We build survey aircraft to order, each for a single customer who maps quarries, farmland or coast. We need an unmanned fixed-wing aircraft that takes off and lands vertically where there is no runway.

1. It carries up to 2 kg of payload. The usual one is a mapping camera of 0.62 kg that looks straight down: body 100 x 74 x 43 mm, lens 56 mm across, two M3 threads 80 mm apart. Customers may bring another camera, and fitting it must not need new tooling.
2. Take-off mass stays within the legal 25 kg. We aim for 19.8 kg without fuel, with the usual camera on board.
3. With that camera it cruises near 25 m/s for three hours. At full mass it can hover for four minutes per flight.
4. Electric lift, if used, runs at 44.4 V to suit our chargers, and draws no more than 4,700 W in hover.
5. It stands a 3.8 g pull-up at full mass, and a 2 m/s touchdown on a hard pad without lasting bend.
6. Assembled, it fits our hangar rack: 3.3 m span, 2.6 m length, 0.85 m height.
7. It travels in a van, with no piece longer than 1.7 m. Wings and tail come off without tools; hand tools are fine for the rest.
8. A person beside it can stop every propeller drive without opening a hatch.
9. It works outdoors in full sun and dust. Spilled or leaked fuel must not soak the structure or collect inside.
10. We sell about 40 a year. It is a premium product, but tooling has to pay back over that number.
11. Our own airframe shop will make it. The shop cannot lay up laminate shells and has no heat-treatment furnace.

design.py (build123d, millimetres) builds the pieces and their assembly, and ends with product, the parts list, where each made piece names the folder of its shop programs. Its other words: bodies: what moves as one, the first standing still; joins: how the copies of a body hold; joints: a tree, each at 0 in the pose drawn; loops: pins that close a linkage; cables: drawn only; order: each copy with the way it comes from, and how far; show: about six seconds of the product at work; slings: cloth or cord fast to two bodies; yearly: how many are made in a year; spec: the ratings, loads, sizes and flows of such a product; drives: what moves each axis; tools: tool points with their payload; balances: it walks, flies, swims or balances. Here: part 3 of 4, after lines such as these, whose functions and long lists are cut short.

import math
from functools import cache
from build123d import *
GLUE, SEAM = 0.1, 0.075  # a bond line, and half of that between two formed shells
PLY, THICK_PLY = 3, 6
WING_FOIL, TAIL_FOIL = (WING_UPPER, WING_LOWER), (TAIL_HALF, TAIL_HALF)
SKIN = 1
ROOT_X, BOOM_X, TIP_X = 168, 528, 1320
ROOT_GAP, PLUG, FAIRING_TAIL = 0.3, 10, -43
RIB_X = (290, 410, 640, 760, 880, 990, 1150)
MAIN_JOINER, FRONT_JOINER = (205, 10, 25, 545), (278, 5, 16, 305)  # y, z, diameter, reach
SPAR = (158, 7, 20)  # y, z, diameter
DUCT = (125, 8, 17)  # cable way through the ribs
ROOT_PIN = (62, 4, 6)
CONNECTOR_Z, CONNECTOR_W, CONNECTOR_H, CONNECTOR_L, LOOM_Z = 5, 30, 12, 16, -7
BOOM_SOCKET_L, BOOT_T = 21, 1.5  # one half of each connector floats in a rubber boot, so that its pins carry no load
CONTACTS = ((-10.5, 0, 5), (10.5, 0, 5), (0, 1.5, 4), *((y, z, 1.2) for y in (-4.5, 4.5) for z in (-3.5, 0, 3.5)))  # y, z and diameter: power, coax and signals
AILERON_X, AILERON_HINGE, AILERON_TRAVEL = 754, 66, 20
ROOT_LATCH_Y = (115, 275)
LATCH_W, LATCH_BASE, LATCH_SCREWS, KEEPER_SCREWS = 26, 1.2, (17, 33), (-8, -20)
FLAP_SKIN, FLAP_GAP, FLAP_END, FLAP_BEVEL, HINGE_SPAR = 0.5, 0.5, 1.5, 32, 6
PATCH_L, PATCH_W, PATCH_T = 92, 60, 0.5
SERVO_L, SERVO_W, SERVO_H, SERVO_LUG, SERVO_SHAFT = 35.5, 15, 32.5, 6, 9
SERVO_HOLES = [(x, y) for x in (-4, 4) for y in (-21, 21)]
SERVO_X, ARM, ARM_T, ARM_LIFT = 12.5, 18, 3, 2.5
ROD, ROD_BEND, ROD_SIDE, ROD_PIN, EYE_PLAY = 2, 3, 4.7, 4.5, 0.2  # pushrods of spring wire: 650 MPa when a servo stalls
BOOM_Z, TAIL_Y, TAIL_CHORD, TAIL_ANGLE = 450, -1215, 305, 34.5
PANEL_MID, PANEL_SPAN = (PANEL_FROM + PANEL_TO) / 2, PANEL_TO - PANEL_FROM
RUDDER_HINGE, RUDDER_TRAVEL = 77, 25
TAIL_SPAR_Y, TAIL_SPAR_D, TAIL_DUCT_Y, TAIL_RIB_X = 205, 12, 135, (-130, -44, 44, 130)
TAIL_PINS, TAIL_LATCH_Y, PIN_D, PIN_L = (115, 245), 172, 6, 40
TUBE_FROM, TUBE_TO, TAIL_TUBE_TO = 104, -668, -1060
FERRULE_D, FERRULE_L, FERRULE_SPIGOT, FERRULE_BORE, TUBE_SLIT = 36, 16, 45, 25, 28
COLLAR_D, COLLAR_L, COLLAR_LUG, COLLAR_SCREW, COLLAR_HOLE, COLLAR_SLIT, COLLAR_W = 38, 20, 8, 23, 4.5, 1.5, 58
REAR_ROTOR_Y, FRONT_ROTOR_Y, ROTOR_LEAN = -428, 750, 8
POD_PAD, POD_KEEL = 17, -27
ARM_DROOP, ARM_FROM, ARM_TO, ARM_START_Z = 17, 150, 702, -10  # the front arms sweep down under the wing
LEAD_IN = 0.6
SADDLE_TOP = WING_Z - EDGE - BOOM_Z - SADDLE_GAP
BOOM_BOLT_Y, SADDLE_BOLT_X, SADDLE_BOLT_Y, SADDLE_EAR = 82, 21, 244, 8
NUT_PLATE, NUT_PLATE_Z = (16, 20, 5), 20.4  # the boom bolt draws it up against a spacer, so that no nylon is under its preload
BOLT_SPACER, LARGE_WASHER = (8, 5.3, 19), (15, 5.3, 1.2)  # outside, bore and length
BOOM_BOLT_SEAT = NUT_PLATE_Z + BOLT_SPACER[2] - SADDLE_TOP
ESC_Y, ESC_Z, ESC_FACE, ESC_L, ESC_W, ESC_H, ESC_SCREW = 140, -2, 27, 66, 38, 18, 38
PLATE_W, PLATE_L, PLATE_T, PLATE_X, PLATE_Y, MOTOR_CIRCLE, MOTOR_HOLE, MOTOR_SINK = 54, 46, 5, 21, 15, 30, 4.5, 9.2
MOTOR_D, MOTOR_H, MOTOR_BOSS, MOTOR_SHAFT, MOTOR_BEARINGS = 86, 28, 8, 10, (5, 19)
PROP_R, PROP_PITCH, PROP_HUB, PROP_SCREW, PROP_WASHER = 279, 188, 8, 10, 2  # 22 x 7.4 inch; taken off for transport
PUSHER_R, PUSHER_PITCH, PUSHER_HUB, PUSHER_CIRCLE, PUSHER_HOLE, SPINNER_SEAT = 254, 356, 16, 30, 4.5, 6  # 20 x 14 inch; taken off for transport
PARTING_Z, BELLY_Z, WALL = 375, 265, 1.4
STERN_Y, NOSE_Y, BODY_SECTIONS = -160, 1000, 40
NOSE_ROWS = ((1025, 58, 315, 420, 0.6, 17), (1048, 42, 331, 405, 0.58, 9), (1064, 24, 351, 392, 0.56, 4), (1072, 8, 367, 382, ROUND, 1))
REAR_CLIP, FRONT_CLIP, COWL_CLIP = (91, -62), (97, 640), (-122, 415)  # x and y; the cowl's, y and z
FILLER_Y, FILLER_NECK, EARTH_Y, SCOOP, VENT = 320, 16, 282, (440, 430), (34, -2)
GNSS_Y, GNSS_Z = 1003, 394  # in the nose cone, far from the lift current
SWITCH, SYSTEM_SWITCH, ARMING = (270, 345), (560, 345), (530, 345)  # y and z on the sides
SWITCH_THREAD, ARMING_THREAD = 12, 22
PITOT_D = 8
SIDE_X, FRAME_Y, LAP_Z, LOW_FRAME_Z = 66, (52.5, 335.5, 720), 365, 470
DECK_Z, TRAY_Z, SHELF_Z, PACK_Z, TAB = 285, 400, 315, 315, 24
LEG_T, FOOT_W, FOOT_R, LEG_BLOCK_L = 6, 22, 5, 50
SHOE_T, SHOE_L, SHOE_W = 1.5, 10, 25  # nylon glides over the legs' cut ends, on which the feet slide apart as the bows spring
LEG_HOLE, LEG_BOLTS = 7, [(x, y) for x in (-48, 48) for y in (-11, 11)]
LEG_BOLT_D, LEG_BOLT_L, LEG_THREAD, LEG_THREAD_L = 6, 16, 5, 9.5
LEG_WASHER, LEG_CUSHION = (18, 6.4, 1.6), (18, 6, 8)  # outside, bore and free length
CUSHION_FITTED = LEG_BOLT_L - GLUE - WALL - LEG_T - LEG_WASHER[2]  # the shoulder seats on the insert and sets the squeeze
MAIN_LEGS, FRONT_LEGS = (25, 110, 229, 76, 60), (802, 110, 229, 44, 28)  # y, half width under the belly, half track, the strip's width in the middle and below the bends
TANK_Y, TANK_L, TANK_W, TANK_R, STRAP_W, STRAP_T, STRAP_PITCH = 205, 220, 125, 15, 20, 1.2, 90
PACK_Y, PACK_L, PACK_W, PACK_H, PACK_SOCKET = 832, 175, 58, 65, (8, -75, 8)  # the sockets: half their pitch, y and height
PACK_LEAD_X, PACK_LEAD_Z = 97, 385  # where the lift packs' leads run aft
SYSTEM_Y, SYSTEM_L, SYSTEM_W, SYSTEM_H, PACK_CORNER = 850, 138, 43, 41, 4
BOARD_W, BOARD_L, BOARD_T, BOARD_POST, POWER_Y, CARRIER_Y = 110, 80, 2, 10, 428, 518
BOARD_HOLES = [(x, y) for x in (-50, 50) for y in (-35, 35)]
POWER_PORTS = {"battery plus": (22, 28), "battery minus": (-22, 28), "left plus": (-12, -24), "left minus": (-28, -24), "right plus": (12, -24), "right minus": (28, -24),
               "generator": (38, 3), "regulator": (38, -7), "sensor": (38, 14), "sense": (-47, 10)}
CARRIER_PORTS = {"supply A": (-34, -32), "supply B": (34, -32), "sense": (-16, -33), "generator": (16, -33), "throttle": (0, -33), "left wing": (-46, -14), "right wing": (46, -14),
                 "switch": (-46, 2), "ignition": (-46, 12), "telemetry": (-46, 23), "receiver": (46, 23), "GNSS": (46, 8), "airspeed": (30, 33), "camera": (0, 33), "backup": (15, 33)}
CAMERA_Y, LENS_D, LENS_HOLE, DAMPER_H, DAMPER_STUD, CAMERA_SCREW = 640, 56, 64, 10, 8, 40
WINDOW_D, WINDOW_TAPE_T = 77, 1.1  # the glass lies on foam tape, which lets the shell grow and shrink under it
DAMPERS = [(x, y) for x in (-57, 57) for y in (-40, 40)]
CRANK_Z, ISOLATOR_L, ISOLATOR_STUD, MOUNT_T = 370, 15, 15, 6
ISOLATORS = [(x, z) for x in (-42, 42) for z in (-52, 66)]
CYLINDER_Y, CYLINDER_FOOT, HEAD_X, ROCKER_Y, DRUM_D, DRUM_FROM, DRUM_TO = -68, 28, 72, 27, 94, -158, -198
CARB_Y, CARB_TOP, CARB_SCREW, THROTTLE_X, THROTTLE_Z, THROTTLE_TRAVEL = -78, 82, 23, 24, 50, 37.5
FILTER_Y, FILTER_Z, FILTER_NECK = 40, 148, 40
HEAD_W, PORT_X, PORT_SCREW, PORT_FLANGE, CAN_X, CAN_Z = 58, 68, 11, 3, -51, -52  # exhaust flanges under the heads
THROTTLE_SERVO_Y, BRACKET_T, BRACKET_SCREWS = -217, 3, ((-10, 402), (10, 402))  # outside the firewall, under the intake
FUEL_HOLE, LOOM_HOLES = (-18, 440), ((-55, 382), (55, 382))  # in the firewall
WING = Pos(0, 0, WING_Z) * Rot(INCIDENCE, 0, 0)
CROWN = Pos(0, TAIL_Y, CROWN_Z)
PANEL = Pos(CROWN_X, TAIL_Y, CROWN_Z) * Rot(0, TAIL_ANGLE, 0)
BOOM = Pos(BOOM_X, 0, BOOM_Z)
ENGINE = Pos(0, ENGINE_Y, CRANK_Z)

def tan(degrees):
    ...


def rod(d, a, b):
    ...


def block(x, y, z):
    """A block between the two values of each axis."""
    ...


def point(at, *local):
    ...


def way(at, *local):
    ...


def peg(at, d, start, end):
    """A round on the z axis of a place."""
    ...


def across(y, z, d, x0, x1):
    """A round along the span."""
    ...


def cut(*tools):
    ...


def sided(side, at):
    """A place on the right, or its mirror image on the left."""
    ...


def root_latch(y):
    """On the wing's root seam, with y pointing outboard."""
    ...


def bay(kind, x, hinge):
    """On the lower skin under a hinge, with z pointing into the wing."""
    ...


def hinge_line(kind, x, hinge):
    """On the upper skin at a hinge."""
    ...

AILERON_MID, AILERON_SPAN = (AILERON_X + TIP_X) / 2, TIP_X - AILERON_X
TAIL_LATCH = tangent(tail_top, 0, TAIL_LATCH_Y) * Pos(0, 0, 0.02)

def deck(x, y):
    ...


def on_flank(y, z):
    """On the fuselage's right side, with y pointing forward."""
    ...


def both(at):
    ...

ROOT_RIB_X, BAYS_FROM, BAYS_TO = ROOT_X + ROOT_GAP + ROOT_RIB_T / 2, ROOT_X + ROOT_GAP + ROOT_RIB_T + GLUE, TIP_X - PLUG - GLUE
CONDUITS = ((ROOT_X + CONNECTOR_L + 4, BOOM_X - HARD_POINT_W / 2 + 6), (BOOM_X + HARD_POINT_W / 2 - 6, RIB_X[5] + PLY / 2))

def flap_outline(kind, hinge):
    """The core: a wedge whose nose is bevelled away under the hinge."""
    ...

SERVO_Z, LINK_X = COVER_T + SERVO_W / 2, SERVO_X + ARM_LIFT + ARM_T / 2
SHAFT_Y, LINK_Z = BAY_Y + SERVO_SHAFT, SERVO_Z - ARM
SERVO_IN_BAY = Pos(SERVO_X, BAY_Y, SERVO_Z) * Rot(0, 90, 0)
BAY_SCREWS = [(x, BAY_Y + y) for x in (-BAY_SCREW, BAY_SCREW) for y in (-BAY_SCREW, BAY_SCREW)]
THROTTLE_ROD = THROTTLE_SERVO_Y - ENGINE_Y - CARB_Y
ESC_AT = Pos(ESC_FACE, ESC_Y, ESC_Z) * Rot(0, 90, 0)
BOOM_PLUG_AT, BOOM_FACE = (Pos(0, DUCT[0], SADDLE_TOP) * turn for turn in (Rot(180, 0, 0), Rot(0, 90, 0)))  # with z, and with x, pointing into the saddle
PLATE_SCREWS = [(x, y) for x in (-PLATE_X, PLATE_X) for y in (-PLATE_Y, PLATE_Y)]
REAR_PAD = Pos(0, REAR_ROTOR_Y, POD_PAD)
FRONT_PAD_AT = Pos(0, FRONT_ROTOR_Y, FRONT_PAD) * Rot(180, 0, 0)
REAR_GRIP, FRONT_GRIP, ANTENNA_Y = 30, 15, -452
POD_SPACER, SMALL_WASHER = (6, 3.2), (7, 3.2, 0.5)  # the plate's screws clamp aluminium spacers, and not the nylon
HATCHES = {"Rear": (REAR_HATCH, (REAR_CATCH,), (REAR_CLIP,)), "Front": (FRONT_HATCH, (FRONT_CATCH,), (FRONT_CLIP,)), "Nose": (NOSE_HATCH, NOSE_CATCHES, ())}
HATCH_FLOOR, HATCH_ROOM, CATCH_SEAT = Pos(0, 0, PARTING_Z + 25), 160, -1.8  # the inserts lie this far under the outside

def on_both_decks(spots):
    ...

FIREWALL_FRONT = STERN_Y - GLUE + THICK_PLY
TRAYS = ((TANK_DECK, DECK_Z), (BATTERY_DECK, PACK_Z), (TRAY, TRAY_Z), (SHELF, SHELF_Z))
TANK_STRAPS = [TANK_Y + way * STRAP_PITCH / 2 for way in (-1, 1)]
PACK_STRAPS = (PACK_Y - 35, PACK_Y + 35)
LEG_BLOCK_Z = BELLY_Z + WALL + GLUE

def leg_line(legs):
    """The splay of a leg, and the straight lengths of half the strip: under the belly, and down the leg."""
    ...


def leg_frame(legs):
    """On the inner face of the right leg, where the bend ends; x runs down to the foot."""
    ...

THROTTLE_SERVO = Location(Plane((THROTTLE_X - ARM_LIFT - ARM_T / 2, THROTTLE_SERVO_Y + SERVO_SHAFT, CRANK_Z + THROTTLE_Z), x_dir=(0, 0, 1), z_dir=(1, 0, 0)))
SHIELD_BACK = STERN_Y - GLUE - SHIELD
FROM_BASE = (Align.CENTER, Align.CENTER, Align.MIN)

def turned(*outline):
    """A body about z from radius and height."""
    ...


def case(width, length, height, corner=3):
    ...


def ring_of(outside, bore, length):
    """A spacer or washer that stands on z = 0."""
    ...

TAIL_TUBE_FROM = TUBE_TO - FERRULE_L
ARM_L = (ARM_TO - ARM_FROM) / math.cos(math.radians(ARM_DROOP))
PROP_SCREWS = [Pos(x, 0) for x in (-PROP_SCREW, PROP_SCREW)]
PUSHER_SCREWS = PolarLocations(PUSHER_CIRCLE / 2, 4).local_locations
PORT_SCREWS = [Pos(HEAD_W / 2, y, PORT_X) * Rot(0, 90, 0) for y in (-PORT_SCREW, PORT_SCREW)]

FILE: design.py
def make_clamp_lever():
    with BuildPart() as handle:
        add(turned((0, -16), (2, -16), (2, 0), (4.5, 0), (4.5, 9), (3, 11), (0, 11)))
        add(Solid.make_cone(3.4, 2, 20, Plane((0, 0, 6), z_dir=(0, -4, 1))))
    return handle.part


def connector(start, end, wall=0):
    return block((start, end), (-CONNECTOR_W / 2 - wall, CONNECTOR_W / 2 + wall), (-CONNECTOR_H / 2 - wall, CONNECTOR_H / 2 + wall))

def make_root_plug():
    """Its pins point along -x."""
    with BuildPart() as plug:
        add(connector(0, CONNECTOR_L))
        add([across(y, z, d, -7, 0) for y, z, d in CONTACTS])
    return plug.part


def socket(length):
    """Its face looks along +x."""
    with BuildPart() as body:
        add(connector(-length, 0))
        cut(*(across(y, z, d + 0.1, -8, 0) for y, z, d in CONTACTS))
    return body.part


def make_root_socket():
    return socket(CONNECTOR_L)


def make_boom_plug():
    return make_root_plug()


def make_boom_socket():
    return socket(BOOM_SOCKET_L)


def make_connector_boot():
    with BuildPart() as boot:
        add(connector(0, CONNECTOR_L, BOOT_T))
        cut(connector(0, CONNECTOR_L))
    return boot.part


def make_tail_plug():
    """A mated pair of round connectors in the ferrule's bore."""
    return turned((0, 0), (FERRULE_BORE / 2 - GLUE, 0), (FERRULE_BORE / 2 - GLUE, 10), (7, 10), (7, 30), (0, 30))


def make_blade_antenna():
    with BuildPart() as antenna:
        for z, length, y in ((0, 54, 0), (-8, 50, 0), (-58, 38, -14)):
            with BuildSketch(Plane.XY.offset(z)):
                with Locations((0, y)):
                    SlotOverall(length, 14 if z == 0 else 11, rotation=90)
        loft(ruled=True)
    return antenna.part


def make_gnss_antenna():
    return turned((0, 0), (25, 0), (25, 5), (21, 9), (0, 11))


def make_fuel_filler():
    """A flange with a sealed cap over its valve, and a barb for the hose."""
    r = FILLER_NECK / 2
    with BuildPart() as filler:
        add(turned((3, -18), (4, -18), (4, -8), (r, -8), (r, 0), (25, 0), (25, 3), (22.5, 4), (22.5, 7), (20, 9), (0, 10), (0, 0), (3, 0)))
        cut(block((-12, 12), (-1, 1), (7.5, 11)))
    return filler.part


def make_pitot_probe():
    return turned((1, 70), (3, 70), (PITOT_D / 2, 66), (PITOT_D / 2, 0), (1, 0))


def make_ignition_switch():
    with BuildPart() as switch:
        add(turned((0, -20), (5, -20), (5, -8), (SWITCH_THREAD / 2, -8), (SWITCH_THREAD / 2, 0), (9, 0), (9, 2), (4, 4), (0, 4)))
        add(rod(3, (0, 0, 2), (0, 4, 16)))
    return switch.part


def make_system_switch():
    return make_ignition_switch()


def make_arming_plug():
    with BuildPart() as plug:
        add(turned((0, -22), (10, -22), (10, -9), (ARMING_THREAD / 2, -9), (ARMING_THREAD / 2, 0), (14, 0), (14, 2), (0, 2)))
        add(case(8, 20, 9))
    return plug.part


def hexagon(flats, height, bore):
    with BuildPart() as nut:
        with BuildSketch():
            RegularPolygon(flats / 2, 6, major_radius=False)
        extrude(amount=height)
        Hole(bore / 2)
    return nut.part


def make_switch_nut():
    return hexagon(14, 3, SWITCH_THREAD)


def make_arming_nut():
    return hexagon(26, 4, ARMING_THREAD)


TANK_INLET = Pos(0, TANK_L / 2 - 22, TANK_W)


def make_fuel_tank():
    with BuildPart() as tank:
        Box(TANK_W, TANK_L, TANK_W, align=FROM_BASE)
        fillet(tank.edges(), TANK_R)
        add([peg(Pos(0, -TANK_L / 2 + 30, TANK_W), 28, -2, 16), peg(TANK_INLET, 8, -2, 10)])
        with BuildPart(mode=Mode.SUBTRACT) as room:
            with Locations((0, 0, 1.5)):
                Box(TANK_W - 3, TANK_L - 3, TANK_W - 3, align=FROM_BASE)
            fillet(room.edges(), TANK_R - 1.5)
        cut(*(peg(Pos(x, -TANK_L / 2 + 30, TANK_W), 3, -5, 17) for x in (-6, 6)), peg(TANK_INLET, 6, -5, 11))
    return tank.part


def strap(corners, radius):
    """Round its load and under the deck. corners: the load's right upper ones, from below."""
    outline = [(corners[0][0], -PLY), *corners]
    with BuildPart() as loop:
        with BuildSketch(Plane.XZ) as band:
            Polygon(*outline, *((-x, z) for x, z in outline[::-1]), align=None)
            fillet([v for v in band.vertices() if v.Y > 0], radius)
            inside = band.face()
            offset(amount=STRAP_T)
            add(inside, mode=Mode.SUBTRACT)
        extrude(amount=STRAP_W / 2, both=True)
    return loop.part


def make_tank_strap():
    return strap([(TANK_W / 2, TANK_W)], TANK_R)


def make_pack_strap():
    """Goes over the system battery too, which lies on the lift packs."""
    lead = PACK_CORNER * (1 - tan(22.5))
    return strap([(PACK_W, PACK_H - lead + 0.1), (SYSTEM_W / 2 - lead + 0.2, PACK_H + SYSTEM_H)], PACK_CORNER)


def battery(width, length, height):
    with BuildPart() as pack:
        Box(width, length, height, align=FROM_BASE)
        fillet(pack.edges().filter_by(Axis.Y), PACK_CORNER)
    return pack.part


def make_lift_battery():
    x, y, height = PACK_SOCKET
    with BuildPart() as pack:
        add(battery(PACK_W, PACK_L, PACK_H))
        add([peg(Pos(side * x, y, PACK_H), 11, -1, height) for side in (-1, 1)])
    return pack.part


def make_system_battery():
    return battery(SYSTEM_W, SYSTEM_L, SYSTEM_H)


def make_autopilot():
    with BuildPart() as cube:
        Box(38, 38, 22, align=FROM_BASE)
        chamfer(cube.edges().filter_by(Axis.Z), 5)
    return cube.part


def make_regulator():
    return case(22, 45, 12)


def make_main_regulator():
    return case(22, 45, 14)


def make_wing_fuse():
    return case(16, 48, 18)


def make_current_sensor():
    """The battery's plus lead runs through it."""
    with BuildPart() as sensor:
        add(case(14, 16, PACK_LEAD_X - SIDE_X - PLY + 8))
        cut(rod(8, (0, -9, PACK_LEAD_X - SIDE_X - PLY), (0, 9, PACK_LEAD_X - SIDE_X - PLY)))
    return sensor.part


def make_system_fuse():
    return case(20, 32, 12)


def make_telemetry_radio():
    return case(30, 57, 13)


def make_receiver():
    return case(26, 47, 14)


def make_ignition_box():
    return case(28, 63, 22)


def make_generator_controller():
    return case(50, 115, 20)


def make_airspeed_sensor():
    return case(20, 24, 10)


def make_camera():
    with BuildPart() as camera:
        add(case(100, 74, 43, 5))
        add(turned((0, -50), (LENS_D / 2 - 5, -50), (LENS_D / 2 - 5, -54), (LENS_D / 2, -54), (LENS_D / 2, 0), (0, 0)))
        cut(*(peg(Pos(x, 0), 3, 0, 7) for x in (-CAMERA_SCREW, CAMERA_SCREW)))
    return camera.part


def make_board_spacer():
    return hexagon(5.5, BOARD_POST, 3)


def make_leg_shoe():
    half = SHOE_W / 2
    with BuildPart() as shoe:
        add(block((-SHOE_L, SHOE_T), (-half - SHOE_T, half + SHOE_T), (-SHOE_T, LEG_T + SHOE_T)))
        fillet([edge for edge in shoe.edges() if edge.center().X > 1 - SHOE_L], SHOE_T)
        cut(block((-SHOE_L, 0), (-half, half), (-GLUE, LEG_T + GLUE)))
        chamfer(shoe.faces().sort_by(Axis.X)[0].inner_wires().edges(), LEAD_IN)
    return shoe.part


def make_window_tape():
    with BuildPart() as tape:
        with BuildSketch():
            Circle(WINDOW_D / 2)
            Circle(LENS_HOLE / 2, mode=Mode.SUBTRACT)
        extrude(amount=WINDOW_TAPE_T)
    return tape.part


def make_camera_window():
    return turned((0, 0), (WINDOW_D / 2, 0), (WINDOW_D / 2, 2), (0, 2))


def make_damper():
    return turned((0, -DAMPER_STUD), (1.5, -DAMPER_STUD), (1.5, 0), (6, 0), (6, DAMPER_H), (1.5, DAMPER_H), (1.5, DAMPER_H + DAMPER_STUD), (0, DAMPER_H + DAMPER_STUD))


# ---------------------------------------------------------------- standard parts

def socket_screw(d, length, head, key, depth):
    """head: radius and height of its outline."""
    with BuildPart() as screw:
        add(turned((0, -length), (0.38 * d, -length), (d / 2, 0.12 * d - length), *([(d / 2, 0)] if head[0][1] >= 0 else []), *head, (0, head[-1][1])))
        with BuildSketch(Plane.XY.offset(head[-1][1])):
            RegularPolygon(key / 2, 6, major_radius=False)
        extrude(amount=-depth, mode=Mode.SUBTRACT)
    return screw.part


def cap_screw(d, length):
    r, key = {3: (2.75, 2.5), 4: (3.5, 3), 5: (4.25, 4)}[d]
    return socket_screw(d, length, ((r, 0), (r, 0.9 * d), (0.9 * r, d)), key, 0.55 * d)


def countersunk_screw(length):
    return socket_screw(4, length, ((2, -2.48), (4.48, 0)), 2.5, 1.8)


def tapping_screw(d, length):
    with BuildPart() as screw:
        add(turned((0, -length), (0.1 * d, -length), (d / 2, 0.8 * d - length), (d / 2, 0), (0.95 * d, 0), (0.95 * d, 0.48 * d), (0.63 * d, 0.83 * d), (0, 0.83 * d)))
        cut(*(block((-a * d, a * d), (-b * d, b * d), (0.4 * d, d)) for a, b in ((0.45, 0.11), (0.11, 0.45))))
    return screw.part


def insert(d):
    return turned((d / 2, -8), (d / 2 + 0.5, -8), (d / 2 + 0.5, 0), (d / 2, 0))


def lock_nut(d, flats, hexagon_h, height):
    with BuildPart() as nut:
        add(hexagon(flats, hexagon_h, d))
        Cylinder(0.45 * flats, height, align=FROM_BASE)
        Hole(d / 2)
    return nut.part


def make_lock_nut():
    return lock_nut(5, 8, 4.7, 6.2)


def make_small_nut():
    return lock_nut(3, 5.5, 2.4, 4)


def make_washer():
    return ring_of(10, 5.3, 1)


def make_large_washer():
    return ring_of(*LARGE_WASHER)


def make_small_washer():
    return ring_of(*SMALL_WASHER)


LOCK_WASHER = (7, 3.4, 1.8)


def make_lock_washer():
    return ring_of(*LOCK_WASHER)


def make_bolt_spacer():
    return ring_of(*BOLT_SPACER)


def make_rear_pod_spacer():
    return ring_of(*POD_SPACER, REAR_GRIP)


def make_front_pod_spacer():
    return ring_of(*POD_SPACER, FRONT_GRIP)


def make_dowel():
    r = PIN_D / 2
    return turned((0, 0), (r - 0.6, 0), (r, 0.6), (r, PIN_L - 0.6), (r - 0.6, PIN_L), (0, PIN_L))


def make_small_screw():
    return tapping_screw(2.2, 6.5)


def make_latch_screw():
    return tapping_screw(2.2, 9.5)


def make_clip_screw():
    return socket_screw(4, 10, ((3.8, 0), (3.8, 0.4), (2.9, 1.5), (1.8, 2.2)), 2.5, 1.3)


def make_motor_screw():
    return countersunk_screw(10)


def make_board_screw():
    return cap_screw(3, 6)


def make_short_cap_screw():
    return cap_screw(3, 8)


def make_exhaust_screw():
    return cap_screw(3, 10)


def make_earth_screw():
    return socket_screw(3, 8, ((2.85, 0), (2.85, 0.3), (2.2, 1.1), (1.4, 1.65)), 2, 1.04)


def make_long_cap_screw():
    return cap_screw(3, 16)


def make_front_plate_screw():
    return cap_screw(3, 20)


def make_rear_plate_screw():
    return cap_screw(3, 35)


def make_saddle_screw():
    return cap_screw(4, 16)


def make_pusher_screw():
    return cap_screw(4, 30)


def make_boom_bolt():
    return cap_screw(5, 25)


def make_leg_bolt():
    """A shoulder screw after ISO 7379."""
    with BuildPart() as bolt:
        add(socket_screw(LEG_THREAD, LEG_BOLT_L + LEG_THREAD_L, ((5, 0), (5, 4), (4.5, 4.5)), 3, 2.5))
        add(rod(LEG_BOLT_D, (0, 0, 0), (0, 0, -LEG_BOLT_L)))
    return bolt.part


def make_leg_washer():
    return ring_of(*LEG_WASHER)


def make_leg_cushion():
    return ring_of(*LEG_CUSHION[:2], CUSHION_FITTED)


def make_small_insert():
    return insert(4)


def make_large_insert():
    return insert(5)


# ---------------------------------------------------------------- where each copy sits, what holds it, and when it goes in

# Every machine screw that goes into metal gets medium thread locker, save the hand screws and the silencer's, which have wedge-locking washers; every machine nut but the panel nuts has a nylon insert.
# Sleeves, connectors and dowels are bonded while their mates are in place, which sets their line.
# Wing, boom and tail each have a loom of their own. It is drawn in with bare crimp contacts, which are clicked into the connectors before these are bonded.
places, bodies, joins, order = {}, {"airframe": []}, [], []
joints, loops, drives, slings = [], [], [], []
UP, DOWN, FORWARD, AFT = Vector(0, 0, 1), Vector(0, 0, -1), Vector(0, 1, 0), Vector(0, -1, 0)
ALONG_X, ALONG_Y = Rot(0, 90, 0), Rot(-90, 0, 0)  # turn a piece's z that way
SIDES = {-1: "left", 1: "right"}


def copy(piece, at, body=None, **held):
    """Adds a copy and gives its name. held: kinds of join, each with the copies that it joins."""
    places.setdefault(piece, []).append(at)
    name = f"{piece}-{len(places[piece])}"
    if body:
        bodies.setdefault(body, []).append(name)
    joins.extend([name, other, kind] for kind, others in held.items() for other in others)
    return name


def step(steps, names, source=None, travel=60):
    steps.append({"put": list(names), **({} if source is None else {"in_place": source} if isinstance(source, str) else {"from": source, "travel": travel})})


def fit(steps, piece, at, source=None, travel=60, body=None, **held):
    name = copy(piece, at, body, **held)
    step(steps, [name], source, travel)
    return name


def drive_in(steps, piece, spots, travel=12, body=None, **held):
    """Screws, nuts and inserts: each comes down its own z axis."""
    names, by_way = [copy(piece, at, body, **held) for at in spots], {}
    for name, at in zip(names, spots):
        by_way.setdefault(tuple(round(v, 4) for v in way(at, 0, 0, 1)), []).append(name)
    for source, together in by_way.items():
        step(steps, together, source, travel)
    return names


def bring(steps, name, group, source, travel):
    steps.append({"group": name, "steps": group})
    step(steps, ["@" + name], source, travel)


def hinge(name, at, axis, on="airframe", **more):
    joints.append({"name": name, "type": "hinge", "on": on, "moves": name, "at": at, "axis": axis, **more})


def servo_on(steps, name, arm, at, source):
    """A servo with its arm, screwed to its posts."""
    parts = [copy("Servo", at), copy(arm, at * Pos(0, SERVO_SHAFT), name + " servo")]
    step(steps, parts, source, 45)
    drive_in(steps, "Small screw", [at * Pos(x, y, -SERVO_LUG) for x, y in SERVO_HOLES])
    return parts


def linkage(name, servo, eye):
    """The joints of the rod from a servo's arm to the eye of what it works."""
    axis = way(servo, 0, 0, 1)
    hinge(name + " servo", point(servo, 0, SERVO_SHAFT, ARM_LIFT), axis)
    hinge(name + " rod", point(servo, ARM, SERVO_SHAFT, ARM_LIFT + ARM_T / 2), axis, name + " servo")
    loops.append({"between": [name + " rod", name], "at": eye.position, "axis": axis})


def hook_in(steps, name, piece, eye, length):
    """A rod goes into both eyes from the side, and a clip onto each of its pins."""
    pushrod = fit(steps, piece, eye, way(eye, 0, 0, 1), 12, name + " rod")
    drive_in(steps, "Rod clip", [eye * Pos(0, y, -ARM_T / 2 - EYE_PLAY) * Rot(180, 0, 0) for y in (0, length)], 6, name + " rod", clamp=[pushrod])


def control_surface(steps, name, piece, at, kind, hinge_y, span, travel, skin):
    """The flap with its horn, hinge patches, servo and rod. at: the panel's frame at the flap's middle."""
    outline, under, over = flap_outline(kind, hinge_y), at * bay(kind, 0, hinge_y), at * hinge_line(kind, 0, hinge_y)
    flap, unit, up = [], [], way(at, 0, 0, 1)
    core = fit(flap, piece + " core", at, body=name)
    top = fit(flap, piece + " top", at * Pos(0, *outline[3]) * Rot(kind[0][0], 0, 0), up, body=name, glue=[core])
    bottom = fit(flap, piece + " bottom", at * Pos(0, *outline[0]) * Rot(-kind[1][0], 0, 0) * Pos(0, 0, -FLAP_SKIN), -up, body=name, glue=[core])
    fit(flap, "Horn", under * Pos(LINK_X, 0, 0), -up, body=name, glue=[bottom])
    patches = [fit(flap, "Hinge patch", over * Pos(end * ((span - PATCH_L) / 2 - FLAP_END), 0, 0.02), up, glue=[top, skin]) for end in (-1, 1)]
    bring(steps, name, flap, way(at, 0, -1, 1).normalized(), 90)
    fit(unit, "Servo cover", under)
    servo = servo_on(unit, name, "Servo arm", under * SERVO_IN_BAY, way(under, 0, 0, 1))
    bring(steps, name + " servo", unit, way(under, 0, 0, -1), 40)
    drive_in(steps, "Small screw", [under * Pos(x, y) * Rot(180, 0, 0) for x, y in BAY_SCREWS])
    hinge(name, over.position, way(at, 1, 0, 0), range=[-travel, travel], flexes=patches[0])
    slings.append([patches[1], "airframe", name])
    eye = under * Pos(LINK_X, 0, LINK_Z) * ALONG_X
    hook_in(steps, name, "Pushrod", eye, SHAFT_Y)
    linkage(name, under * SERVO_IN_BAY, eye)
    # The servo stalls at 1.96 N m, and the horn is 1.33 times as long as its arm. Air at 30 m/s asks 0.4 N m.
    drives.append({"joint": name, "by": servo, "rated": 0.85, "peak": 2.6, "speed": 440})


def latch(at):
    step(order, [copy("Latch", at), copy("Keeper", at)], way(at, 0, 0, 1), 20)
    drive_in(order, "Latch screw", [at * Pos(0, y, LATCH_BASE) for y in (*LATCH_SCREWS, *KEEPER_SCREWS)])


def lift_motor(steps, name, end, pod, pad, grip, parked):
    """The motor is screwed to its plate, and the plate to the spacers in the pod."""
    unit, base, up = [], pad * Pos(0, 0, PLATE_T), way(pad, 0, 0, 1)
    seats = [pad * Pos(x, y, -grip) for x, y in PLATE_SCREWS]
    drive_in(steps, end + " pod spacer", seats, grip + 5, glue=[pod])
    fit(unit, "Motor plate", pad)
    stator, bell = copy("Lift stator", base), copy("Lift bell", base * Rot(0, 0, parked), name)
    step(unit, [stator, bell, copy("Lift winding", base * Pos(0, 0, 16)), *(copy("Lift bearing", base * Pos(0, 0, z)) for z in MOTOR_BEARINGS)], up)
    drive_in(unit, "Motor screw", [pad * at * Rot(180, 0, 0) for at in PolarLocations(MOTOR_CIRCLE / 2, 4).local_locations])
    bring(steps, name, unit, up, 50)
    drive_in(steps, "Small washer", [at * Rot(180, 0, 0) for at in seats], 50)
    drive_in(steps, end + " plate screw", [at * Rot(180, 0, 0) * Pos(0, 0, SMALL_WASHER[2]) for at in seats], 70)
    hinge(name, base.position, up)
    # 61 N a rotor at the full 25 kg takes 1.85 N m at 4,900 rpm; 100 N takes 3 N m and 58 A.
    drives.append({"joint": name, "by": [stator, bell], "rated": 1.9, "peak": 3, "speed": 37000})
    return base * Rot(0, 0, parked) * Pos(0, 0, MOTOR_H + MOTOR_BOSS)


def airframe_box(lower):
    """The plywood box that carries everything in the fuselage."""
    steps, right = [], Vector(1, 0, 0)
    sides = [fit(steps, "Side plate", Pos(-SIDE_X - PLY / 2, 0, 0))]
    decks = [fit(steps, piece, Pos(0, 0, z), right, 20, glue=sides) for piece, (_, z) in zip(("Tank deck", "Battery deck", "Avionics tray", "Camera shelf"), TRAYS)]
    sides.append(fit(steps, "Side plate", Pos(SIDE_X + PLY / 2, 0, 0), right, 20, glue=decks))
    frames = [fit(steps, piece, Pos(0, y, 0), DOWN, 280, glue=[*sides, lower]) for piece, y in zip(("Rear frame", "Main frame", "Front frame"), FRAME_Y)]
    stern = fit(steps, "Stern ring", Pos(), AFT, 30, glue=[lower])
    fit(steps, "Firewall", Pos(0, STERN_Y - GLUE, 0), AFT, 20, glue=[*sides, stern])
    for legs in (MAIN_LEGS, FRONT_LEGS):
        foot, at = [], Pos(0, legs[0], LEG_BLOCK_Z)
        leg_block = fit(foot, "Leg block", at, glue=[*sides, lower])
        drive_in(foot, "Large insert", [at * Pos(x, y) * Rot(180, 0, 0) for x, y in LEG_BOLTS], press=[leg_block])
        bring(steps, leg_block, foot, DOWN, 30)
    posts = [Pos(dx, y + dy, TRAY_Z) for y in (POWER_Y, CARRIER_Y) for dx, dy in BOARD_HOLES]
    step(steps, [copy("Board spacer", at * Pos(0, 0, PLY)) for at in posts], UP)
    drive_in(steps, "Short cap screw", [at * Rot(180, 0, 0) for at in posts])
    for piece, side, face, y, z in BOXES:
        outward = side * (1 if face > SIDE_X else -1)
        fit(steps, piece, Pos(side * face, y, z) * Rot(0, outward * 90, 0), right * outward, 25, glue=[sides[side > 0]])
    feet = [Pos(x, CAMERA_Y + y, SHELF_Z) for x, y in DAMPERS]
    step(steps, [copy("Damper", at * Pos(0, 0, PLY)) for at in feet], UP, 20)
    drive_in(steps, "Small nut", [at * Rot(180, 0, 0) for at in feet])
    # The tank is built in and sealed: it is filled from outside, and overflows through its vent. Its pickup and filter are changed through the rear hatch.
    tank = fit(steps, "Fuel tank", Pos(0, TANK_Y, DECK_Z + PLY), UP, 240)
    for y in TANK_STRAPS:
        fit(steps, "Tank strap", Pos(0, y, DECK_Z + PLY), "wound", tie=[tank, decks[0]])
    bring(order, "frame", steps, UP, 270)
    return sides, [*frames[1:], stern], decks[1]


def fuselage_parts():
    lower = fit(order, "Lower shell", Pos())
    sill = Pos(0, CAMERA_Y, BELLY_Z + WALL)
    tape = fit(order, "Window tape", sill, UP, 120, glue=[lower])
    fit(order, "Camera window", sill * Pos(0, 0, WINDOW_TAPE_T), UP, 120, glue=[tape])
    strips = [fit(order, hand.capitalize() + " seam strip", Pos(), UP, 30, glue=[lower]) for hand in SIDES.values()]
    sides, frames, battery_deck = airframe_box(lower)
    for piece, legs in (("Main legs", MAIN_LEGS), ("Front legs", FRONT_LEGS)):
        belly = Pos(0, legs[0], BELLY_Z)
        bow = fit(order, piece, belly, DOWN, 30)
        for turn in (0, 180):
            foot = belly * Rot(0, 0, turn) * leg_frame(legs) * Pos(leg_line(legs)[2], 0, 0)
            fit(order, "Leg shoe", foot, way(foot, 1, 0, 0), 15, glue=[bow])
        for part, seat in (("Leg cushion", 0), ("Leg washer", CUSHION_FITTED), ("Leg bolt", CUSHION_FITTED + LEG_WASHER[2])):
            drive_in(order, part, [belly * Pos(x, y, -LEG_T - seat) * Rot(180, 0, 0) for x, y in LEG_BOLTS], 30)
    for piece, nut, at, seat in (("Ignition switch", "Switch nut", sided(-1, on_flank(*SWITCH)), SWITCH_SEAT), ("System switch", "Switch nut", sided(-1, on_flank(*SYSTEM_SWITCH)), SWITCH_SEAT),
                                 ("Arming plug", "Arming nut", on_flank(*ARMING), ARMING_SEAT)):
        fit(order, piece, at, way(at, 0, 0, 1), 30)
        drive_in(order, nut, [at * Pos(0, 0, seat) * Rot(180, 0, 0)], 22)
    shield = fit(order, "Heat shield", Pos(0, STERN_Y - GLUE, 0), AFT, 20)
    for piece, spots in (("Loom grommet", LOOM_HOLES), ("Fuel grommet", [FUEL_HOLE])):
        drive_in(order, piece, [Pos(x, SHIELD_BACK, z) * Rot(90, 0, 0) for x, z in spots], glue=[shield])
    fit(order, "Throttle bracket", Pos(0, SHIELD_BACK, 0), AFT, 20)
    drive_in(order, "Long cap screw", [Pos(x, SHIELD_BACK - BRACKET_T, z) * Rot(90, 0, 0) for x, z in BRACKET_SCREWS], 20)
    for piece, y in (("Small washer", FIREWALL_FRONT), ("Small nut", FIREWALL_FRONT + SMALL_WASHER[2])):
        drive_in(order, piece, [Pos(x, y, z) * ALONG_Y for x, z in BRACKET_SCREWS], 20)
    step(order, [copy("Isolator", ENGINE * Pos(x, ISOLATOR_L, z) * Rot(90, 0, 0)) for x, z in ISOLATORS], AFT, 20)
    for piece, y in (("Washer", FIREWALL_FRONT), ("Lock nut", FIREWALL_FRONT + 1)):
        drive_in(order, piece, [Pos(x, y, CRANK_Z + z) * ALONG_Y for x, z in ISOLATORS], 20)
    nose = []
    cone = fit(nose, "Nose cone", Pos(), glue=[lower])
    fit(nose, "Pitot probe", Pos(0, NOSE_ROWS[-1][0] - 24, PARTING_Z) * ALONG_Y, FORWARD, 40, glue=[cone])
    fit(nose, "GNSS antenna", Pos(0, GNSS_Y, GNSS_Z), AFT, 60, glue=[cone])
    bring(order, "nose", nose, UP, 90)
    top = []
    upper = fit(top, "Upper shell", Pos(), glue=[lower, *strips, *frames, cone])
    for end, (_, catches, clips) in HATCHES.items():
        ledge = []
        rim = fit(ledge, end + " hatch rim", Pos(), glue=[upper])
        drive_in(ledge, "Small insert", [at * Pos(0, 0, CATCH_SEAT) for at in on_both_decks((*catches, *clips))], press=[rim])
        bring(top, rim, ledge, DOWN, 170)
        fit(top, end + " hatch seal", Pos(), UP, 70, glue=[rim])
    fit(top, "Fuel filler", Pos(*deck(0.01, FILLER_Y)) * Pos(0, 0, GLUE), UP, 25, glue=[upper])
    earth = Pos(*deck(0.01, EARTH_Y))  # the fuelling rig's earth clip goes on this screw
    drive_in(top, "Earth screw", [earth * Pos(0, 0, 0.02)])
    drive_in(top, "Small nut", [earth * Pos(0, 0, -WALL - 0.02) * Rot(180, 0, 0)])
    for at in both(on_flank(*SCOOP)):
        fit(top, "Air scoop", at, way(at, 0, 0, 1), 20, glue=[upper])
    for at in both(on_flank(*COWL_CLIP)):
        fit(top, "Cowl clip", at, way(at, 0, 0, 1), 20)
        drive_in(top, "Short cap screw", [at * Pos(0, 0, LATCH_BASE)])
        drive_in(top, "Small nut", [at * Pos(0, 0, -WALL - 2 * GLUE) * Rot(180, 0, 0)])
    bring(order, "upper shell", top, UP, 170)
    sleeves = [fit(order, piece, WING * Pos(0, *joiner[:2]) * ALONG_X, (1, 0, 0), 300, glue=sides) for piece, joiner in (("Main body sleeve", MAIN_JOINER), ("Front body sleeve", FRONT_JOINER))]
    for side, hand in SIDES.items():
        fairing = fit(order, hand.capitalize() + " root fairing", Pos(), (side, 0, 0), 90, glue=[upper, *sleeves])
        face = WING * Pos(side * ROOT_X, DUCT[0], CONNECTOR_Z) * Rot(0, 0, 90 - side * 90)
        boot = fit(order, "Connector boot", face * Pos(-CONNECTOR_L, 0, 0), (side, 0, 0), 25, glue=[fairing])
        fit(order, "Root socket", face, (side, 0, 0), 25, glue=[boot])
    for piece, joiner in (("Main joiner", MAIN_JOINER), ("Front joiner", FRONT_JOINER)):
        fit(order, piece, WING * Pos(0, *joiner[:2]) * ALONG_X, (1, 0, 0), joiner[3] + ROOT_X + 10)
    return battery_deck


def equipment(battery_deck):
    """What goes in, and comes out again, through the hatches."""
    for piece, y in (("Power board", POWER_Y), ("Carrier board", CARRIER_Y)):
        board = fit(order, piece, Pos(0, y, TRAY_Z + PLY + BOARD_POST), UP, 140)
        drive_in(order, "Board screw", [Pos(dx, y + dy, BOARD_TOP) for dx, dy in BOARD_HOLES])
    # The autopilot plugs into the carrier board's header, and a pad of foam tape keeps it there; the header is not drawn
    fit(order, "Autopilot", Pos(0, CARRIER_Y, BOARD_TOP), UP, 140, glue=[board])
    camera, plate = [], Pos(0, CAMERA_Y, SHELF_Z + PLY + DAMPER_H)
    fit(camera, "Camera plate", plate)
    fit(camera, "Camera", plate * Pos(0, 0, PLY), UP)
    drive_in(camera, "Short cap screw", [plate * Pos(x, 0) * Rot(180, 0, 0) for x in (-CAMERA_SCREW, CAMERA_SCREW)])
    bring(order, "camera", camera, UP, 270)
    drive_in(order, "Small nut", [plate * Pos(x, y, PLY) for x, y in DAMPERS])
    packs = [fit(order, "Lift battery", Pos(side * PACK_W / 2, PACK_Y, PACK_Z + PLY), UP, 220) for side in SIDES]
    packs.append(fit(order, "System battery", Pos(0, SYSTEM_Y, PACK_Z + PLY + PACK_H), UP, 150))
    for y in PACK_STRAPS:
        fit(order, "Pack strap", Pos(0, y, PACK_Z + PLY), "wound", tie=[*packs, battery_deck])


def engine_parts():
    crank = ENGINE * Rot(90, 0, 0)
    unit = [copy("Crankcase", ENGINE), copy("Crank", crank, "pusher"), copy("Carburettor", ENGINE),
            copy("Throttle lever", ENGINE * Location(Plane((15, CARB_Y, THROTTLE_Z), x_dir=(0, 0, 1), z_dir=(1, 0, 0))), "throttle")]
    for side in SIDES:
        unit.append(copy("Cylinder", ENGINE * Pos(0, CYLINDER_Y, 0) * Rot(0, 0, 90 - side * 90) * ALONG_X))
        unit += [copy(piece, sided(side, ENGINE * Pos(HEAD_X, CYLINDER_Y + y, 0) * ALONG_X)) for piece, y in (("Rocker cover", -ROCKER_Y), ("Rocker cover", ROCKER_Y), ("Plug cap", 0))]
    step(order, unit, AFT, 30)
    drive_in(order, "Lock nut", [ENGINE * Pos(x, -MOUNT_T, z) * Rot(90, 0, 0) for x, z in ISOLATORS], 10)
    fit(order, "Silencer", ENGINE, DOWN, 30)
    for side, barrel in zip(SIDES, places["Cylinder"]):
        seats = [barrel * at * Pos(0, 0, PORT_FLANGE) for at in PORT_SCREWS]
        order.append({"put": [copy("Lock washer", at) for at in seats], "path": [DOWN * 4, Vector(side * 50, 0, 0)]})
        drive_in(order, "Exhaust screw", [at * Pos(0, 0, LOCK_WASHER[2]) for at in seats], 30)
    drives.append({"joint": "throttle", "by": servo_on(order, "throttle", "Throttle arm", THROTTLE_SERVO, UP), "rated": 0.65, "peak": 1.96, "speed": 600})
    eye = ENGINE * Pos(THROTTLE_X, CARB_Y, THROTTLE_Z + ARM)
    hinge("throttle", point(eye, 0, 0, -ARM), (1, 0, 0), range=[-THROTTLE_TRAVEL, THROTTLE_TRAVEL])
    hook_in(order, "throttle", "Throttle rod", eye * ALONG_X, THROTTLE_ROD)
    linkage("throttle", THROTTLE_SERVO, eye)
    duct = fit(order, "Intake duct", ENGINE, UP, 40)
    drive_in(order, "Short cap screw", [ENGINE * Pos(x, CARB_Y, CARB_TOP + 4) for x in (-CARB_SCREW, CARB_SCREW)], 45)
    fit(order, "Air filter", ENGINE * Pos(0, FILTER_Y, FILTER_Z), UP, 20, snap=[duct])
    hinge("pusher", point(ENGINE, 0, DRUM_FROM, 0), AFT)
    drives.append({"joint": "pusher", "by": unit[:2], "rated": 4.5, "peak": 5, "speed": 39000})
    return crank * Pos(0, 0, -DRUM_TO)

def boom_parts(steps, side):
    """One boom with both its lift motors, as it is bolted under the wing."""
    hand, boom, at = SIDES[side], [], sided(side, BOOM)
    arm_at = at * Pos(0, ARM_FROM, ARM_START_Z) * Rot(-90 - ARM_DROOP, 0, 0)
    pod_at, down_the_arm = sided(side, BOOM * Rot(0, ROTOR_LEAN, 0)), way(arm_at, 0, 0, 1)
    saddle = fit(boom, "Boom saddle", at)
    nut_z = NUT_PLATE_Z - NUT_PLATE[2]
    boom.append({"put": [copy("Nut plate", at * Pos(0, BOOM_BOLT_Y, nut_z), glue=[saddle])], "path": [DOWN * (nut_z + NUT_PLATE[2] / 2), AFT * BOOM_BOLT_Y]})
    boot = fit(boom, "Connector boot", at * BOOM_FACE, UP, 25, glue=[saddle])
    fit(boom, "Boom plug", at * BOOM_FACE, UP, 25, glue=[boot])
    tube = fit(boom, "Motor boom", at * Pos(0, (TUBE_FROM + TUBE_TO) / 2, 0) * ALONG_Y, AFT, 100, glue=[saddle])
    fairing = fit(boom, "Boom fairing", at, AFT, 700, glue=[tube, saddle])
    pod = fit(boom, "Rear pod", pod_at, AFT, 380, glue=[tube, fairing])
    ferrule = fit(boom, "Boom ferrule", at * Pos(0, TUBE_TO, 0) * ALONG_Y, AFT, 55, glue=[tube])
    fit(boom, "Tail plug", at * Pos(0, TAIL_TUBE_FROM - FERRULE_SPIGOT + 12, 0) * Rot(90, 0, 0), AFT, 20, glue=[ferrule])
    arm = fit(boom, "Front arm", arm_at * Pos(0, 0, ARM_L / 2), down_the_arm, 220, glue=[saddle])
    fairing = fit(boom, "Arm fairing", at, down_the_arm, 460, glue=[arm, saddle])
    front_pod = fit(boom, "Front pod", at, down_the_arm, 150, glue=[arm, fairing])
    for face in both(ESC_AT):
        fit(boom, "Motor controller", at * face, way(face, 0, 0, 1), 20)
        drive_in(boom, "Small screw", [at * face * Pos(0, y, 2) for y in (-ESC_SCREW, ESC_SCREW)])
    hubs = {hand + " rear rotor": lift_motor(boom, hand + " rear rotor", "Rear", pod, pod_at * REAR_PAD, REAR_GRIP, 0),
            hand + " front rotor": lift_motor(boom, hand + " front rotor", "Front", front_pod, at * FRONT_PAD_AT * Rot(0, 0, 180), FRONT_GRIP, 90)}
    if side < 0:
        fit(boom, "Blade antenna", pod_at * Pos(0, ANTENNA_Y, POD_KEEL), way(pod_at, 0, 0, -1), 20, glue=[pod])
    bring(steps, hand + " boom", boom, DOWN, 120)
    for piece, seat in (("Large washer", BOOM_BOLT_SEAT), ("Boom bolt", BOOM_BOLT_SEAT + LARGE_WASHER[2])):
        drive_in(steps, piece, [at * Pos(0, BOOM_BOLT_Y, SADDLE_TOP + seat)], 30)
    drive_in(steps, "Saddle screw", [at * Pos(x, SADDLE_BOLT_Y, SADDLE_TOP - SADDLE_EAR) * Rot(180, 0, 0) for x in (-SADDLE_BOLT_X, SADDLE_BOLT_X)], 100)
    return hubs, ferrule


def wing_parts(side):
    hand, steps, ladder = SIDES[side], [], []
    up, out = way(WING, 0, 0, 1), Vector(side, 0, 0)

    def at(x, y=0, z=0):
        return WING * Pos(side * x, y, z)

    lower = fit(steps, hand.capitalize() + " lower skin", WING)
    tape = fit(steps, hand.capitalize() + " nose tape", WING, up, 40, glue=[lower])
    spar = fit(ladder, "Wing spar", at((ROOT_X + TIP_X) / 2 + 0.5, *SPAR[:2]) * ALONG_X)
    ribs = [fit(ladder, "Root rib", at(ROOT_RIB_X), -out, 20, glue=[spar, lower])]
    for letter, x in zip("abcdefg", RIB_X):
        ribs.append(fit(ladder, "Wing rib " + letter, at(x), out, TIP_X - x + 10, glue=[spar, lower]))
        if letter == "b":
            fit(ladder, "Inner conduit", at(sum(CONDUITS[0]) / 2, *DUCT[:2]) * ALONG_X, out, BOOM_X - ROOT_X, glue=ribs[1:])
            point_steps = []
            ribs.append(fit(point_steps, "Hard point", at(BOOM_X), glue=[spar, lower]))
            drive_in(point_steps, "Small insert", [sided(side, BOOM) * Pos(dx, SADDLE_BOLT_Y, SADDLE_TOP) * Rot(180, 0, 0) for dx in (-SADDLE_BOLT_X, SADDLE_BOLT_X)], press=ribs[-1:])
            drive_in(point_steps, "Bolt spacer", [sided(side, BOOM) * Pos(0, BOOM_BOLT_Y, NUT_PLATE_Z)], 30, glue=ribs[-1:])
            fit(point_steps, "Boom socket", sided(side, BOOM) * BOOM_FACE, DOWN, 30, glue=ribs[-1:])
            bring(ladder, ribs[-1], point_steps, out, TIP_X - BOOM_X + 40)
    fit(ladder, "Outer conduit", at(sum(CONDUITS[1]) / 2, *DUCT[:2]) * ALONG_X, out, TIP_X - BOOM_X, glue=ribs[4:-1])
    for piece, joiner, reached in (("Main wing sleeve", MAIN_JOINER, ribs[:4]), ("Front wing sleeve", FRONT_JOINER, ribs[:2])):
        fit(ladder, piece, at((ROOT_X + ROOT_GAP + joiner[3]) / 2, *joiner[:2]) * Rot(0, side * 90, 0), -out, joiner[3] - ROOT_X + 10, glue=reached)
    fit(ladder, "Dowel", at(ROOT_X, *ROOT_PIN[:2]) * ALONG_X * Pos(0, 0, -PIN_L / 2), -out, 30, glue=ribs[:1])
    fit(ladder, "Root plug", at(ROOT_X + ROOT_GAP, DUCT[0], CONNECTOR_Z) * Rot(0, 0, 90 - side * 90), -out, 25, glue=ribs[:1])
    bring(steps, hand + " ribs", ladder, up, 50)
    ribs.append(fit(steps, "Aileron spar", at(AILERON_MID), up, 40, glue=[lower]))
    fit(steps, "Servo frame", at(AILERON_MID) * bay(WING_FOIL, 0, AILERON_HINGE), up, 40, glue=[lower])
    lid = []
    upper = fit(lid, hand.capitalize() + " upper skin", WING, glue=[lower, tape, *ribs])
    for y, bond in zip(ROOT_LATCH_Y, (GLUE, 0.25)):
        pad = sided(side, WING * root_latch(y)) * Pos(0, 0, -SKIN - bond)
        fit(lid, "Latch pad", pad, -up, 40, glue=[upper])
    bring(steps, hand + " upper skin", lid, up, 50)
    fit(steps, hand.capitalize() + " wing tip", WING, out, 25, glue=[lower, upper, spar])
    fit(steps, hand.capitalize() + " wing foam", WING, "poured", glue=[lower, upper, spar])
    control_surface(steps, hand + " aileron", "Aileron", at(AILERON_MID), WING_FOIL, AILERON_HINGE, AILERON_SPAN, AILERON_TRAVEL, upper)
    hubs, ferrule = boom_parts(steps, side)
    bring(order, hand + " wing", steps, out, MAIN_JOINER[3] - ROOT_X + 10)
    for y in ROOT_LATCH_Y:
        latch(sided(side, WING * root_latch(y)))
    return hubs, ferrule


def tail_half(side):
    hand, steps, at = SIDES[side], [], sided(side, PANEL * Pos(PANEL_MID, 0, 0))
    up, out = way(at, 0, 0, 1), way(at, side, 0, 0)
    lower, ladder = fit(steps, "Lower tail skin", at), []
    tape = fit(steps, "Tail nose tape", at, up, 40, glue=[lower])
    spar = fit(ladder, "Tail spar", at * Pos(0, TAIL_SPAR_Y, 0) * ALONG_X)
    ribs = [fit(ladder, "Tail rib", at * Pos(side * x, 0, 0), out, PANEL_SPAN / 2 - x + 10, glue=[spar, lower]) for x in TAIL_RIB_X]
    bring(steps, hand + " tail ribs", ladder, up, 40)
    ribs.append(fit(steps, "Ruddervator spar", at, up, 40, glue=[lower]))
    fit(steps, "Servo frame", at * bay(TAIL_FOIL, 0, RUDDER_HINGE), up, 40, glue=[lower])
    upper = fit(steps, "Upper tail skin", at, up, 40, glue=[lower, tape, *ribs])
    top = fit(steps, hand.capitalize() + " tail crown", CROWN, -out, 25, glue=[lower, upper, spar])
    root = fit(steps, hand.capitalize() + " tail root", Pos(side * BOOM_X, TAIL_Y, BOOM_Z), out, 25, glue=[lower, upper, spar])
    tube = fit(steps, "Tail boom", Pos(side * BOOM_X, (TAIL_TUBE_FROM + TAIL_TUBE_TO) / 2, BOOM_Z) * ALONG_Y, FORWARD, 200, glue=[root])
    control_surface(steps, hand + " ruddervator", "Ruddervator", at, TAIL_FOIL, RUDDER_HINGE, PANEL_SPAN, RUDDER_TRAVEL, upper)
    if side > 0:
        step(steps, [copy("Dowel", CROWN * Pos(-PIN_L / 2, y, 0) * ALONG_X, glue=[top]) for y in TAIL_PINS], (-1, 0, 0), 30)
    return steps, tube


def tail_parts(ferrules):
    (steps, left_tube), (right_half, right_tube) = tail_half(-1), tail_half(1)
    bring(steps, "right tail half", right_half, (1, 0, 0), 30)
    bring(order, "tail", steps, AFT, FERRULE_SPIGOT + 30)
    latch(CROWN * TAIL_LATCH)
    for side, tube, ferrule in zip(SIDES, (left_tube, right_tube), ferrules):
        at = Pos(side * BOOM_X, TUBE_TO - FERRULE_L - GLUE - COLLAR_L / 2, BOOM_Z)
        joins.append([tube, ferrule, "clamp"])
        fit(order, "Upper collar", at * Rot(90, 0, 0), UP, 30, clamp=[tube])
        fit(order, "Lower collar", at * Rot(-90, 0, 0), DOWN, 30, clamp=[tube])
        drive_in(order, "Clamp lever", [at * Pos(x, 0, -COLLAR_SLIT / 2 - COLLAR_LUG) * Rot(0, 180, 0) for x in (-COLLAR_SCREW, COLLAR_SCREW)], 20)


def last_parts(hubs, pusher_hub):
    for end, (_, catches, _) in HATCHES.items():
        fit(order, end + " hatch", Pos(), UP, 70)
        drive_in(order, "Large hatch screw" if end == "Rear" else "Small hatch screw", on_both_decks(catches))
    for at in on_both_decks((REAR_CLIP, FRONT_CLIP)):
        fit(order, "Hatch clip", at, way(at, 0, 0, 1), 20)
        drive_in(order, "Clip screw", [at * Pos(0, 0, LATCH_BASE)])
    # Seen from above, the right rear and left front rotors turn clockwise, so that the rear pods' lean adds to their drag: 1 N m of yaw takes 3.4 N a rotor.
    # The front motors hang upside down, so their blades are fitted the other way up.
    for name, hub in hubs.items():
        up = way(hub, 0, 0, 1)
        fit(order, "Clockwise propeller" if name in ("right rear rotor", "left front rotor") else "Anticlockwise propeller", hub, up, 30, name)
        fit(order, "Propeller washer", hub * Pos(0, 0, PROP_HUB), up, 20, name)
        drive_in(order, "Long cap screw", [hub * at * Pos(0, 0, PROP_HUB + PROP_WASHER) for at in PROP_SCREWS], 20, name)
    fit(order, "Pusher propeller", pusher_hub, AFT, 30, "pusher")
    fit(order, "Pusher washer", pusher_hub * Pos(0, 0, PUSHER_HUB), AFT, 20, "pusher")
    drive_in(order, "Pusher screw", [pusher_hub * at * Pos(0, 0, PUSHER_HUB + SPINNER_SEAT) for at in PUSHER_SCREWS], 35, "pusher")


SWITCH_SEAT, ARMING_SEAT = -1.65, -2  # the inside of the shell, under their nuts
BOARD_TOP = TRAY_Z + PLY + BOARD_POST + BOARD_T
BOX_Z, RADIO_Y, FUSE_Y, SENSOR_Y, WING_FUSE_Y, HALL_Y = 424, CARRIER_Y + 25, 620, 800, 372, 706
# Units taped to the side plates: piece, side, the face's distance from the centre line, y and z
BOXES = (("Ignition box", -1, SIDE_X, -80, 345), ("Generator controller", 1, SIDE_X, -45, 345), ("Regulator", -1, SIDE_X + PLY, POWER_Y, BOX_Z), ("Main regulator", 1, SIDE_X + PLY, POWER_Y, BOX_Z),
         ("Telemetry radio", -1, SIDE_X + PLY, RADIO_Y, BOX_Z - 2), ("Receiver", 1, SIDE_X + PLY, RADIO_Y, BOX_Z - 2), ("System fuse", -1, SIDE_X + PLY, FUSE_Y, BOX_Z + 4),
         ("Airspeed sensor", 1, SIDE_X + PLY, SENSOR_Y, BOX_Z), ("Current sensor", 1, SIDE_X + PLY, HALL_Y, PACK_LEAD_Z), *(("Wing fuse", side, SIDE_X + PLY, WING_FUSE_Y, BOX_Z - 6) for side in SIDES))

equipment(fuselage_parts())
pusher_hub = engine_parts()
(left_hubs, left_ferrule), (right_hubs, right_ferrule) = wing_parts(-1), wing_parts(1)
tail_parts((left_ferrule, right_ferrule))
last_parts(left_hubs | right_hubs, pusher_hub)


# ---------------------------------------------------------------- cables and hoses where they run inside
#
# Lift rail: two 6S packs in series, 44.4 V, 105 A in hover at full weight (4.6 min) and 232 A for seconds, through the current sensor and the arming plug with its fuse to the power board (8 AWG).
#   Power board, through an 80 A slow fuse for each wing, to its root plug, its boom plug and its two 60 A motor controllers (10 AWG); controller to motor, three phases (14 AWG).
#   Power board, through a 20 A fuse, to the generator controller, which starts the engine, and in cruise feeds the rail and charges the packs.
#   Plus and minus run side by side everywhere, so that the compass in the nose sees little of their field.
# System rail: the main regulator makes 7.9 V 10 A from the lift rail, through a 3 A fuse on the power board, so it lasts as long as the fuel.
#   Back-up: a 4S pack, 14.8 V, through a 15 A fuse and the outside system switch to a 7.4 V 10 A regulator. Diodes on the carrier board let it take over at once, for two hours.
#   7 to 7.5 V, 5 A in gusts, with a fuse for each branch: left and right loom (aileron and ruddervator servo), throttle servo, ignition and camera.
#   5 V, 2 A, made on the carrier board from either regulator: autopilot, GNSS antenna, telemetry radio, receiver and airspeed sensor.
# Inputs: the lift rail's voltage and current from the power board; the back-up pack's and the main regulator's voltage; engine speed from the Hall sensor through the ignition box.
#   The rotors have no encoders or brakes.
# Stop circuit: the outside switch and a transistor that opens when its signal fails lie in series in the ignition's plus lead, and stop engine and generator.
#   The arming plug takes the packs off the rotors and the starter.
# Grey leads and the system rail's are jacketed, with all their cores inside. The plugs at their ends, and the spare length that lets a servo or the tail be drawn off, are left out

cables = []
RED, BLACK_LEAD, GREY_LEAD, HOSE = "#b3201a rubber", "black rubber", "#6f7175 rubber", "#e9e6da rubber"  # the hoses are of fuel-proof nitrile
HOT_LEAD = "black silicone"
CABLE_BEND = 3.2  # in diameters
BAY_X, LUG_Z, PORT_Z = 92, BOARD_TOP + 6, BOARD_TOP + 2


def cable(d, finish, *corners):
    """A lead from end to end, with its corners rounded."""
    corners = [Vector(corner) for corner in corners]
    ways = [(b - a).normalized() for a, b in zip(corners, corners[1:])]
    through = [(corners[0], ways[0])]
    for corner, into, out in zip(corners[1:], ways, ways[1:]):
        lead = CABLE_BEND * d * tan(into.get_angle(out) / 2)
        through += [(corner - into * lead, into), (corner + out * lead, out)]
    cables.append({"d": d, "finish": finish, "through": [["airframe", *stop] for stop in (*through, (corners[-1], ways[-1]))]})


def on(at, side, *spots):
    """Points of a place on the right, or their mirror images on the left."""
    return [Vector(side * p.X, p.Y, p.Z) for p in (point(at, *spot) for spot in spots)]


def rising(ports, y, name, top):
    """A port of the board at y, and the corner straight above it."""
    x, dy = ports[name]
    return [(x, y + dy, PORT_Z), (x, y + dy, top)]


def carrier(name, top):
    return rising(CARRIER_PORTS, CARRIER_Y, name, top)


def power(name, top):
    return rising(POWER_PORTS, POWER_Y, name, top)


def to_root(side, dy, dz):
    """Through the fuselage's side and the fairing into the root socket."""
    return on(WING, side, (116, DUCT[0] + dy, LOOM_Z + dz), (140, DUCT[0] + dy, CONNECTOR_Z + dz), (ROOT_X - CONNECTOR_L, DUCT[0] + dy, CONNECTOR_Z + dz))


def supply_cables():
    plug, lead_y, pack_top, box_x = on_flank(*ARMING).position, PACK_Y + PACK_SOCKET[1], PACK_Z + PLY + PACK_H, SIDE_X + PLY + 7
    inner, outer, socket_z, stud_y = PACK_W / 2 - PACK_SOCKET[0], PACK_W / 2 + PACK_SOCKET[0], pack_top + PACK_SOCKET[2], POWER_Y + POWER_PORTS["battery plus"][1]
    x, z, pitch, arch = PACK_LEAD_X, PACK_LEAD_Z, 7, socket_z + 46
    cable(6.5, RED, (-inner, lead_y, socket_z), (-inner, lead_y, socket_z + 26), (inner + 1, lead_y, socket_z + 26), (inner + 1, lead_y, socket_z))
    cable(6.5, RED, (outer, lead_y, socket_z), (outer, lead_y, arch + 14), (x, lead_y, arch + 14), (x, lead_y, z), (x, 650, z), (106, 590, plug.Z), (106, plug.Y + 10, plug.Z))
    cable(6.5, RED, *power("battery plus", 478), (102, stud_y, 478), (106, stud_y, plug.Z), (106, plug.Y - 10, plug.Z))
    cable(6.5, BLACK_LEAD, (-outer, lead_y, socket_z), (-outer, lead_y - pitch, socket_z + 26), (outer - 8, lead_y - pitch, socket_z + 26), (outer + 14, lead_y - pitch, arch + 17), (x, lead_y - pitch, arch + 17),
          (x, lead_y - pitch, z + 11), (x, 650, z + 11), (106, 590, plug.Z + 16), (106, stud_y + pitch, plug.Z + 16), (102, stud_y + pitch, 478 + pitch), *power("battery minus", 478 + pitch)[::-1])
    cable(2.5, GREY_LEAD, *power("sensor", 470), (88, 470, 470), (88, 570, 402), (80, 660, z), (80, HALL_Y - 8, z))
    cable(4, RED, *power("regulator", 456), (box_x, POWER_Y - 7, 462), (box_x, POWER_Y - 7, BOX_Z + 11))
    switch = sided(-1, on_flank(*SYSTEM_SWITCH)) * Pos(0, 0, -20)
    cable(4, RED, (0, 784, pack_top + SYSTEM_H), (0, 784, 452), (-84, 784, 452), (-84, 745, 418), (-84, 690, 418), (-box_x, 660, BOX_Z + 4), (-box_x, FUSE_Y + 16, BOX_Z + 4))
    cable(4, RED, (-box_x, FUSE_Y - 8, BOX_Z - 6), (-box_x, FUSE_Y - 8, 385), (-box_x, SYSTEM_SWITCH[0] + 3, SYSTEM_SWITCH[1]), switch.position + (0, 3, 0))
    cable(4, RED, switch.position + (0, -3, 0), (-box_x, SYSTEM_SWITCH[0] - 3, SYSTEM_SWITCH[1]), (-box_x, POWER_Y, 385), (-box_x, POWER_Y, BOX_Z - 11))
    cable(2.5, GREY_LEAD, *carrier("backup", 474), (-box_x - 6, 480, 474), (-box_x, POWER_Y + 10, 460), (-box_x, POWER_Y + 10, BOX_Z + 11))
    for side, name in ((-1, "supply A"), (1, "supply B")):
        cable(4, RED, *carrier(name, 458), (side * box_x, CARRIER_Y - 32, 458), (side * box_x, CARRIER_Y - 32, BOX_Z), (side * box_x, POWER_Y + 22.5, BOX_Z))
    cable(2.5, GREY_LEAD, *power("sense", 440), *carrier("sense", 440)[::-1])
